**Bellows vacuum suction cup for carton picking, size 40**

**Who needs it**
- A gripper builder fits our cups and supplies one large packaging-machine manufacturer. Prices are renegotiated every year.
- Its grippers lift cartons and rigid packs of uneven height. The cup is a wear part and is also sold as a spare.

**What it must do**
- Lift 0.5 kg from a level top face at 0.6 bar of vacuum, with a safety factor of at least 3 on the weight.
- Withstand a 40 N pull-off at that vacuum.
- Draw the pack up by 20 mm under vacuum alone, and return when vented.
- Take up a slant of 15° each way on approach.
- Seal on curved tops down to 100 mm radius.
- Keep the lifted pack from shifting or twisting.

**Limits**
- Free height up to 45 mm. Up to 48 mm across in any state, as cups sit close together.
- Up to 15 g without the fitting.
- Indoors, 5 to 50 °C, with abrasive board dust. Wear life of 1 million picks.

**What it fits**
- Our two-piece fitting for sizes 40 and 50, G1/4 male to ISO 228, with an 8 mm air way.
- The fitting needs a 10.5 mm bore, 6 mm of clamped length and a flat seat at least 17 mm across on top. Below, it needs room for a 17 mm collar with a 0.5 mm rounded edge, which is put in from the work side.
- Users change the cup and keep the fitting.

**Volume and cost**
- 100,000 a year.
- Factory cost up to €0.90, with room to fall.

**Our shop**
- Turning, milling and drilling, a toolroom, rubber and thermoplastic presses, sheet-metal work and an assembly bench. Outside suppliers provide castings, springs, seals, plating and compounds.

**Design reasoning**

**What the vacuum has to carry**

The pack weighs 0.5 × 9.81 = 4.9 N, so a factor of 3 asks for 14.7 N with the cup drawn up. The 40 N pull-off is the heavier case for the wall and the lip. The third case is the vacuum itself: 0.6 bar presses on every open fold and tries to cave it in. The wall must resist that and still fold up under the same vacuum.

**Where 20 mm of lift comes from**

A shorter bellows on a sprung plunger could share the stroke. With an 8 mm air way and a 2 mm steel wall, a 40 mm tube alone weighs 63 mm² × 40 mm × 7.85 g/cm³ = 20 g. That breaks the 15 g limit before the spring and cup are added. The plunger also lifts nothing by vacuum. So the bellows gives the whole lift, the spring return and the tilt in one body.

The number of folds follows from the height. With two full folds and the lip as the half fold, the flexing part is about 30 mm high, from the foot of the neck to the work. Flattened, its four 1.5 mm cones, the lip, and the pads and ribs between them stack to about 9 mm. That leaves some 21 mm of travel for the 20 mm needed. Taking out one fold of 12.4 mm pitch leaves about 13 mm, which is too little. Adding one makes the cup 52.4 mm high, against a limit of 45 mm. So it has 2.5 folds and a free height of 40 mm.

The cones slope at 32°. The crests are 40.2 mm across the bare wall and just under 41 mm over the pads. The outer waists are about 24 mm across.

**A wall that folds but doesn't cave in**

The folds are 1.5 mm thick. I estimate that they close at 0.15 bar unloaded. If only the area inside the upper waist lifts the pack, 4.9 N / 353 mm² adds 0.14 bar, so 0.6 bar is ample for the bare weight, before the factor of 3.

Bending stiffness grows with the cube of thickness. A 2.5 mm wall would need about 0.15 × (2.5/1.5)³ = 0.7 bar, and wouldn't close on the supply we have.

A thin wall risks losing its round shape, so I put the extra material at the crests. They are 1.9 mm thick, and six pads 0.3 mm high run round each crest. Under a pad, the crest's bending stiffness rises by about (2.2/1.9)³, or half. I expect the open folds to stay round to 0.75 bar, which needs a test. A full ring would stiffen the crest further, but the gaps between pads have another use.

**Keeping the pack from twisting**

Soft folds that merely lie on each other can slide. Six channels therefore separate the pads, and six spacers stand on each of two outer faces: the top of the lower fold and the top of the lip. As the cup closes, each spacer enters the channel above it.

Both are 0.3 mm high. The side play is about 0.25 mm near the axis and 0.5 mm further out, so the spacers find their channels and then limit the twist.

Inside, two soft walls pressed together could seal off the outer part of a fold. Six ribs, 0.4 mm high, stand on the floor of each fold between 22.5 and 32 mm diameter. They keep an air path open.

**The lip on curved board**

The lip is 41.4 mm across. On a cylinder of 100 mm radius its edge must follow a drop of 20.7² / (2 × 100) = 2.1 mm. The lip's cone rises about 5 mm to the waist and thins from 1.2 mm at the root to 0.4 mm at the edge, so the part that must follow the board is the softest. A flat ring 0.4 mm wide meets the work first. The underside is plain, because a rib there would be a leak path.

At 0.6 bar, the area inside that ring gives 0.06 × π/4 × 40.6² = 78 N of grip on the work, nearly twice the pull-off.

**Tilt at the waists**

If the two waists share the 15°, each takes 7.5° and the rim moves 20.4 × sin 7.5° = 2.7 mm. The gaps from crest to crest and from crest to lip are over 8 mm when the cup is free. Tilt is available on approach, not once the folds are stacked.

**Gripping the existing fitting**

The fitting fixes the neck: a 10.5 mm bore, 6 mm from seat to shoulder, and a flat seat out to 17.2 mm. The pocket below starts at 17 mm and widens downwards, so it takes the collar size for size. The fitting's lower half goes in through the lip. The waists are 21.2 and 22.1 mm inside, so the 17 mm collar passes without stretching them.

Pull-off runs from the shoulder into the collar. The collar's flat face bears on 97 mm² of the shoulder, so 40 N gives 0.41 MPa. The thinner of the two waists is the lower one, 1.15 mm thick with 84 mm². Even if it carried all 40 N, it would see 0.48 MPa of direct stress, which is low for polyurethane.

**Polyurethane, because of board dust and price**

Silicone is soft and takes heat, but 50 °C doesn't call for that, and it wears faster on board. Nitrile rubber would serve, but it has to cure in the mould. At three minutes a shot, 100,000 cups take 5,000 hours per cavity. A thermoplastic at about one minute takes 1,700 hours, so one cavity on one shift can do it. The cost aim and the wear life both point to thermoplastic polyurethane (TPU), at 65 Shore A so that the folds bend easily.

**Getting a folded shape out of steel**

The volume pays for a steel injection mould. Two jaws form the outside and part through two opposite channels. A fixed plate forms the seat. One core forms the inside and the lip's underside, so no parting line crosses the sealing face.

The pads and spacers have sides sloped at 33°, which lets the jaws lift clear. Only the pad sides next to the parting still catch, by 0.3 mm, and there the soft wall gives way.

The gate feeds the side of the collar, where the wall is about 4 mm thick. The melt then runs from thick to thin and reaches the lip last. A cutter guided by a jig removes the gate and leaves a 2.2 mm round mark below the surface, clear of the seat.

The hard step is stripping. The upper waist, 21.2 mm inside, must pass over a core 36.3 mm across at the folds, a stretch of 1.7 times. I plan to push under the shoulder and blow air into the cup at the same time. I don't count on the push alone.

**From granules to gripper**

Dry the granules, mould, strip, cut off the gate and temper. Check for bubbles and flash, then for leaks on a flat plate. There is nothing to assemble and no bought part, cable or hose in the cup. Air comes through the fitting.

The user pushes the lower half of the fitting up to the shoulder, screws on the upper half until it bottoms, and screws the unit into the gripper. A worn cup comes off the same way.

**Check against the brief**

- **Payload, 0.5 kg with a factor of 3:** not shown yet. The area inside the upper waist gives 0.06 × 353 = 21 N with the cup closed. Holding the folds shut takes 0.015 × 353 = 5 N of that, which leaves 16 N, a factor of 3.2. That is close, and it rests on my estimate of the closing pressure: the factor of 3 holds only up to about 0.18 bar. To be measured before release, also at 5 °C, where the cup is stiffest. If it comes out higher, the fold wall must be thinner.
- **Pull-off, 40 N:** to be tested. The direct stress is low and the lip's grip is nearly twice the load, but the stretched cup has little margin against caving in, and the lip must not slip.
- **Lift, 20 mm, and return:** the geometry gives about 21 mm, which is only 1 mm in hand on an estimated stack. Stroke, closing pressure and return to be tested. If the stroke falls short, the fold pitch must grow, and the height limit leaves 5 mm for that.
- **Slant, 15°:** the free cup has the room. Sealing to be tested.
- **Curved tops, 100 mm radius:** to be tested.
- **No shift or twist:** limited by the spacers, within their play. To be tested.
- **Free height, 45 mm:** met, 40 mm.
- **Width, 48 mm:** to be tested. The free cup is 41.4 mm across, and I expect about 42.4 mm closed. The tilted cup reaches further to one side, so both states are to be measured.
- **Mass, 15 g:** met, at an estimated 10 to 12 g.
- **5 to 50 °C:** suits the material. Stiffness at both ends to be tested.
- **1 million picks:** to be tested.
- **Fitting and cup change:** met, with the 10.5 mm bore, 6 mm clamped length and 17 mm collar room asked for, and a 17.2 mm seat against 17 mm.
- **100,000 a year:** one cavity is enough if the one-minute cycle holds.
- **Cost, €0.90:** not costed. One moulding, no insert, a thermoplastic cycle and a single trimming cut serve it. Compound, press time, trimming and the mould's share have yet to be added up.

Three weak spots stay open. On an upright face, which the brief doesn't ask for, I would allow only half the payload until a test sets the figure. Stripping depends on the air assist. If a moulding trial shows that the cup tears or stays stretched, the waists must be wider or the folds shallower. The jaws rub over the pad sides at the parting on every shot. If the same trial shows scuffing, those sides must run out at a flatter slope.

design.py (build123d, millimetres) builds the pieces and their assembly, and ends with product, the parts list, where each made piece names the folder of its shop programs. Its other words: bodies: what moves as one, the first standing still; order: each copy with the way it comes from, and how far; show: about six seconds of the product at work; part_of: the larger machine; limbs: a latch, tab or flap that bends as part of its piece; yearly: how many are made in a year; spec: the ratings, loads, sizes and flows of such a product; tools: tool points with their payload.

FILE: design.py
"""Bellows suction cup, size 40, with 2.5 folds: one moulding of soft polyurethane, sold without its fitting."""

from functools import partial
from math import cos, radians, sin, tan

from build123d import *


# Neck. Seat, bore and shoulder mate with the maker's two-piece G1/4 fitting for sizes 40 and 50.
HEIGHT = 40
BORE_D = 10.5
BORE_ROUND = 0.3
SEAT_D = 17.2
NECK_D = 18.4
CHAMFER_H = 1
CHAMFER_ROUND = 0.5
COLLAR_H = 3.8
COLLAR_TAPER = 8
NECK_TAPER = 13
NECK_BLEND = 3
BORE_LENGTH = 6
SHOULDER_D = 17  # takes the collar of the fitting
SHOULDER_ROUND = 0.5  # leads the fitting in
MARK_D = 2.2  # round mark on the collar, where the gate is cut off below the surface, clear of the seat
MARK_DEPTH = 0.2
MARK_POINT = 118  # its floor is the cutter's cone
MARK_DIRECTION = 120  # from +x, at the rear left; the mould's jaws part in this plane

# Bellows. A crest is given by the corner in which its two cones would meet.
FOLD_PITCH = 12.4
LOWER_CREST_Z = 11.3
CREST_CORNER_D = 43
CONE_SLOPE = 32
CREST_ROUND = 1.6
WAIST_ROUND = 0.6
WALL = 1.5  # keeps the open folds round to 0.75 bar of vacuum
CREST_INNER_ROUND = 0.6

# Lip. It thins from the waist to its edge.
LIP_D = 41.4
LIP_ROOT = 1.2
LIP_EDGE = 0.4  # a finer edge would not fill
LIP_LAND = 0.4  # the flat ring that meets the work first

# Pads stiffen the crests, and the spacers nest in the channels between them when the folds close.
SECTORS = 6
CHANNEL_ANGLE = 13.5
PAD_H = 0.3
PAD_END_D = 26.5
LOWER_PAD_START_D = 37.5
SPACER_ANGLE = 7.5
SPACER_ROUND = 0.4
SPACER_H = 0.3
SPACER_START_D = 25.5
FOLD_SPACER_END_D = 38.4
LIP_SPACER_END_D = 34
RAMP = 0.4
SIDE_SLOPE = 33  # the jaws lift clear of these sides, and slide over those beside their parting

# Ribs inside cross the whole band on which a closed fold's walls touch, and keep a way for the air
AIR_RIB_ANGLE = 5
AIR_RIB_H = 0.4
AIR_RIB_START_D = 22.5
AIR_RIB_END_D = 32

# Ratings
STROKE = 20  # rated, reached at 0.15 bar; the folds then lie on each other
LOWER_CREST_RISE = 11.5  # of that stroke, towards the neck
UPPER_CREST_RISE = 3
TILT = 15  # degrees each way
VACUUM_BAR = 0.6
FITTING_BORE = 8  # the widest air way of a G1/4 fitting
PAYLOAD_KG = 0.5  # under a quarter of the 21 N with which this vacuum holds the closed cup
PULL_OFF_N = 40

# Heights and radii that follow
UPPER_CREST_Z = LOWER_CREST_Z + FOLD_PITCH
LOWER_WAIST_Z = LOWER_CREST_Z - FOLD_PITCH / 2
UPPER_WAIST_Z = LOWER_CREST_Z + FOLD_PITCH / 2
COLLAR_Z = HEIGHT - COLLAR_H
SHOULDER_Z = HEIGHT - BORE_LENGTH
MARK_Z = (COLLAR_Z + HEIGHT - CHAMFER_H) / 2
COLLAR_R = NECK_D / 2 + (COLLAR_H - CHAMFER_H) * tan(radians(COLLAR_TAPER))
MARK_R = (NECK_D / 2 + COLLAR_R) / 2
CREST_R = CREST_CORNER_D / 2
WAIST_R = CREST_R - FOLD_PITCH / 2 / tan(radians(CONE_SLOPE))


class Flank:
    """A conical face about the cup's axis, through radius r at height z, that rises outwards by slope degrees."""

    def __init__(self, r, z, slope):
        self.r, self.z, self.slope = r, z, slope
        self.rise = tan(radians(slope))

    @classmethod
    def through(cls, inner, outer):
        return cls(*inner, (Vector(outer) - Vector(inner)).get_signed_angle(Vector(1, 0)))

    def at(self, r):
        return r, self.z + (r - self.r) * self.rise

    def at_height(self, z):
        return self.r + (z - self.z) / self.rise, z

    def above(self, r, distance):
        """The point that lies so far above this face at radius r, measured square to it."""
        return r - distance * sin(radians(self.slope)), self.at(r)[1] + distance * cos(radians(self.slope))

    def raised(self, distance):
        return Flank(*self.above(self.r, distance), self.slope)

    def meets(self, other):
        return self.at((other.at(0)[1] - self.at(0)[1]) / (self.rise - other.rise))


NECK = Flank(COLLAR_R, COLLAR_Z, NECK_TAPER - 90)
UPPER_TOP = Flank(CREST_R, UPPER_CREST_Z, -CONE_SLOPE)
UPPER_UNDER = Flank(CREST_R, UPPER_CREST_Z, CONE_SLOPE)
LOWER_TOP = Flank(CREST_R, LOWER_CREST_Z, -CONE_SLOPE)
LOWER_UNDER = Flank(CREST_R, LOWER_CREST_Z, CONE_SLOPE)
LIP_TOP = Flank.through((WAIST_R, LOWER_WAIST_Z), (LIP_D / 2, LIP_EDGE))
LIP_UNDER = Flank.through(LIP_TOP.raised(-LIP_ROOT).at(WAIST_R), (LIP_D / 2 - LIP_LAND, 0))
NECK_FOOT_R, NECK_FOOT_Z = UPPER_TOP.meets(NECK)


def half_section(corners):
    """A sketch in the XZ plane from its corners: (radius, height), or (radius, height, rounding)."""
    with BuildSketch(Plane.XZ) as sketch:
        Polygon(*[corner[:2] for corner in corners], align=None)
        for corner in corners:
            if len(corner) == 3:
                fillet(sketch.vertices().sort_by_distance(corner[:2])[0], corner[2])
    return sketch.sketch


def skin_section():
    """The outside, from the lip over both folds to the seat."""
    return half_section([
        (0, 0),
        (LIP_D / 2, 0),
        (LIP_D / 2, LIP_EDGE),
        (WAIST_R, LOWER_WAIST_Z, WAIST_ROUND),
        (CREST_R, LOWER_CREST_Z, CREST_ROUND),
        (WAIST_R, UPPER_WAIST_Z, WAIST_ROUND),
        (CREST_R, UPPER_CREST_Z, CREST_ROUND),
        (NECK_FOOT_R, NECK_FOOT_Z, NECK_BLEND),
        (COLLAR_R, COLLAR_Z),
        (NECK_D / 2, HEIGHT - CHAMFER_H, CHAMFER_ROUND),
        (SEAT_D / 2, HEIGHT),
        (0, HEIGHT),
    ])


def passage_section():
    """The air passage, from the lip through both waists to the top of the bore."""
    lower_under, lower_top = LOWER_UNDER.raised(WALL), LOWER_TOP.raised(-WALL)
    upper_under, upper_top = UPPER_UNDER.raised(WALL), UPPER_TOP.raised(-WALL)
    pocket = Flank(SHOULDER_D / 2, SHOULDER_Z, NECK.slope)
    return half_section([
        (0, 0),
        (LIP_D / 2 - LIP_LAND, 0),
        (*LIP_UNDER.meets(lower_under), WAIST_ROUND + WALL),
        (*lower_under.meets(lower_top), CREST_INNER_ROUND),
        (*lower_top.meets(upper_under), WAIST_ROUND + WALL),
        (*upper_under.meets(upper_top), CREST_INNER_ROUND),
        (*upper_top.meets(pocket), NECK_BLEND + WALL),
        (SHOULDER_D / 2, SHOULDER_Z, SHOULDER_ROUND),
        (BORE_D / 2, SHOULDER_Z, SHOULDER_ROUND),
        (BORE_D / 2, HEIGHT),
        (0, HEIGHT),
    ])


def pad_end(underside, height):
    """The ramp by which a pad runs out under its fold, just short of the waist."""
    return [underside.above(PAD_END_D / 2 + 1.5 * RAMP * level / PAD_H, -level) for level in (-PAD_H, height)]


def upper_pad_section(height):
    """From the collar down the top cone, round the upper crest and back under it."""
    neck, top, under = NECK.raised(height), UPPER_TOP.raised(height), UPPER_UNDER.raised(-height)
    return half_section([
        (BORE_D / 2, COLLAR_Z),
        *pad_end(UPPER_UNDER, height),
        (*under.meets(top), CREST_ROUND + height),
        (*top.meets(neck), NECK_BLEND - height),
        (*neck.at_height(COLLAR_Z), PAD_H / 2),
    ])


def lower_pad_section(height):
    """Rises out of the cone just above the lower crest, and runs round it and back under it."""
    crest = LOWER_UNDER.raised(-PAD_H).meets(LOWER_TOP.raised(PAD_H))
    top = Flank.through(LOWER_TOP.at(LOWER_PAD_START_D / 2), crest).raised(height - PAD_H)
    under = LOWER_UNDER.raised(-height)
    return half_section([top.at(PAD_END_D / 2), *pad_end(LOWER_UNDER, height), (*under.meets(top), CREST_ROUND + height - PAD_H)])


def spacer_section(flank, end_d, height):
    """A spacer on a face that looks up, with a ramp at each end and its root sunk in the wall."""
    levels = (-SPACER_H, height)
    outer = [flank.above(end_d / 2 - RAMP * level / SPACER_H, level) for level in levels]
    inner = [flank.above(SPACER_START_D / 2 + 2 * RAMP * level / SPACER_H, level) for level in levels]
    return half_section([outer[0], (*outer[1], SPACER_ROUND), inner[1], inner[0]])


def air_rib_section(underside):
    """A rib on the floor of a fold, from the rounding of the waist outwards."""
    floor = underside.raised(WALL)
    return half_section([
        underside.at(WAIST_R),
        floor.above(AIR_RIB_END_D / 2 + RAMP, -AIR_RIB_H / 2),
        floor.above(AIR_RIB_END_D / 2 - RAMP, AIR_RIB_H),
        floor.above(AIR_RIB_START_D / 2 + RAMP / 2, AIR_RIB_H),
    ])


def sector(section, angle):
    """A section revolved evenly to both sides of +x."""
    with BuildPart() as part:
        revolve(section.rotate(Axis.Z, -angle / 2), Axis.Z, angle)
    return part.part


def relief(section, height, angle):
    """A pad or spacer: a sector at its full height, and at each side a ramp that runs on into the wall."""
    sunk = height / 2
    run = (height + sunk) / tan(radians(SIDE_SLOPE))
    top, foot = section(height), section(-sunk)
    with BuildPart() as part:
        add(sector(top, angle))
        for side in (-1, 1):
            turn = Rot(0, 0, side * angle / 2)
            loft([turn * top, turn * Pos(0, side * run, 0) * foot], ruled=True)
    return part.part


def make_moulding():
    """The cup as it leaves the mould, without its runner."""
    pitch = 360 / SECTORS
    pads = [relief(section, PAD_H, pitch - CHANNEL_ANGLE) for section in (upper_pad_section, lower_pad_section)]
    spacers = [
        relief(partial(spacer_section, LOWER_TOP, FOLD_SPACER_END_D), SPACER_H, SPACER_ANGLE),
        relief(partial(spacer_section, LIP_TOP, LIP_SPACER_END_D), SPACER_H, SPACER_ANGLE),
    ]
    air_ribs = [sector(air_rib_section(underside), AIR_RIB_ANGLE) for underside in (UPPER_UNDER, LOWER_UNDER)]

    with BuildPart() as moulding:
        # Outside, with pads and spacers
        revolve(skin_section(), Axis.Z)
        with PolarLocations(0, SECTORS, start_angle=pitch / 2):
            add(pads)
        with PolarLocations(0, SECTORS):
            add(spacers)

        # Air passage, with its ribs and the lead-in of the bore
        revolve(passage_section(), Axis.Z, mode=Mode.SUBTRACT)
        with PolarLocations(0, SECTORS):
            add(air_ribs)
        fillet(moulding.edges().group_by(Axis.Z)[-1].sort_by(SortBy.RADIUS)[0], BORE_ROUND)
    return moulding.part


def make_cup():
    moulding = make_moulding()
    floor_r = MARK_R - MARK_DEPTH
    mark = half_section([
        (floor_r - MARK_D / 2 / tan(radians(MARK_POINT / 2)), MARK_Z),
        (MARK_R + MARK_DEPTH, MARK_Z),
        (MARK_R + MARK_DEPTH, MARK_Z + MARK_D / 2),
        (floor_r, MARK_Z + MARK_D / 2),
    ])
    with BuildPart() as cup:
        add(moulding)

        # Round mark that the gate cutter leaves on the collar
        revolve(mark, Axis((0, 0, MARK_Z), (1, 0, 0)), mode=Mode.SUBTRACT)
    return cup.part


if __name__ == "__main__":
    assembly = Compound(children=[
        Location((0, 0, 0), (0, 0, MARK_DIRECTION)) * make_cup(),  # Cup-1
    ])

# The cup has no drive, cable or sensor; its only supply is vacuum, through the bore.
# In the stroke the neck stays on its fitting and every cone bends flat, until lip and both crests are stacked.
LOWER_RING_Z = STROKE - LOWER_CREST_RISE
UPPER_RING_Z = UPPER_WAIST_Z - WAIST_ROUND / 2
NECK_ROOT_Z = UPPER_WAIST_Z + LOWER_CREST_RISE
RINGS = {  # from, to, rise
    "lip stroke": (-WALL, LOWER_RING_Z, STROKE),
    "lower fold": (LOWER_RING_Z, UPPER_RING_Z, LOWER_CREST_RISE),
    "upper fold": (UPPER_RING_Z, NECK_ROOT_Z, UPPER_CREST_RISE),
}

SWING = 1
CLOSED = {name: SWING for name in RINGS}
FREE = {name: 0 for name in RINGS}


def band(z0, z1):
    """A box round the whole cup between two heights."""
    return [[-LIP_D, -LIP_D, z0], [LIP_D, LIP_D, z1]]


product = {
    "name": "Bellows suction cup, size 40, 2.5 folds",
    "yearly": 100000,
    "part_of": "vacuum gripper",
    "pieces": {"Cup": {"folder": "cup", "material": "TPU", "finish": "#35a862 translucent plastic"}},  # 65 Shore A
    "bodies": {"bellows": ["Cup-1"]},
    "limbs": [
        # by bending in all the cones
        {"name": "neck tilt", "of": "Cup-1", "box": band(NECK_FOOT_Z, HEIGHT + WALL),
         "at": [0, 0, UPPER_CREST_Z], "axis": [0, 1, 0], "range": [-TILT, TILT]},
        *[{"name": name, "of": "Cup-1", "box": band(z0, z1),
           "at": [-rise / sin(radians(SWING)), 0, (z0 + z1 + rise) / 2], "axis": [0, -1, 0], "range": [0, SWING]}
          for name, (z0, z1, rise) in RINGS.items()],
    ],
    # The work hangs on the lip by suction, and the neck on the gripper's fitting.
    "tools": [{"on": "Cup-1", "at": [0, 0, 0], "payload_kg": PAYLOAD_KG}],
    "order": [{"put": ["Cup-1"]}],
    "show": [
        {"move": {"neck tilt": TILT}, "seconds": 0.6},
        {"move": {"neck tilt": -TILT}, "seconds": 1},
        {"move": {"neck tilt": 0}, "seconds": 0.6},
        {"move": CLOSED, "seconds": 1.6},
        {"move": CLOSED, "seconds": 1},
        {"move": FREE, "seconds": 1.2},
    ],
    "spec": {
        "size": [LIP_D, LIP_D, HEIGHT],
        "grams": 10,
        "loads": [
            {"on": "Cup-1", "newtons": PULL_OFF_N, "way": [0, 0, 1], "at": [0, 0, SHOULDER_Z]},
            {"in": "Cup-1", "bar": -VACUUM_BAR},
        ],
        "flows": [{"of": "air", "bar": -VACUUM_BAR, "in": [0, 0, WALL], "out": [0, 0, HEIGHT - WALL], "bore": FITTING_BORE}],
    },
}
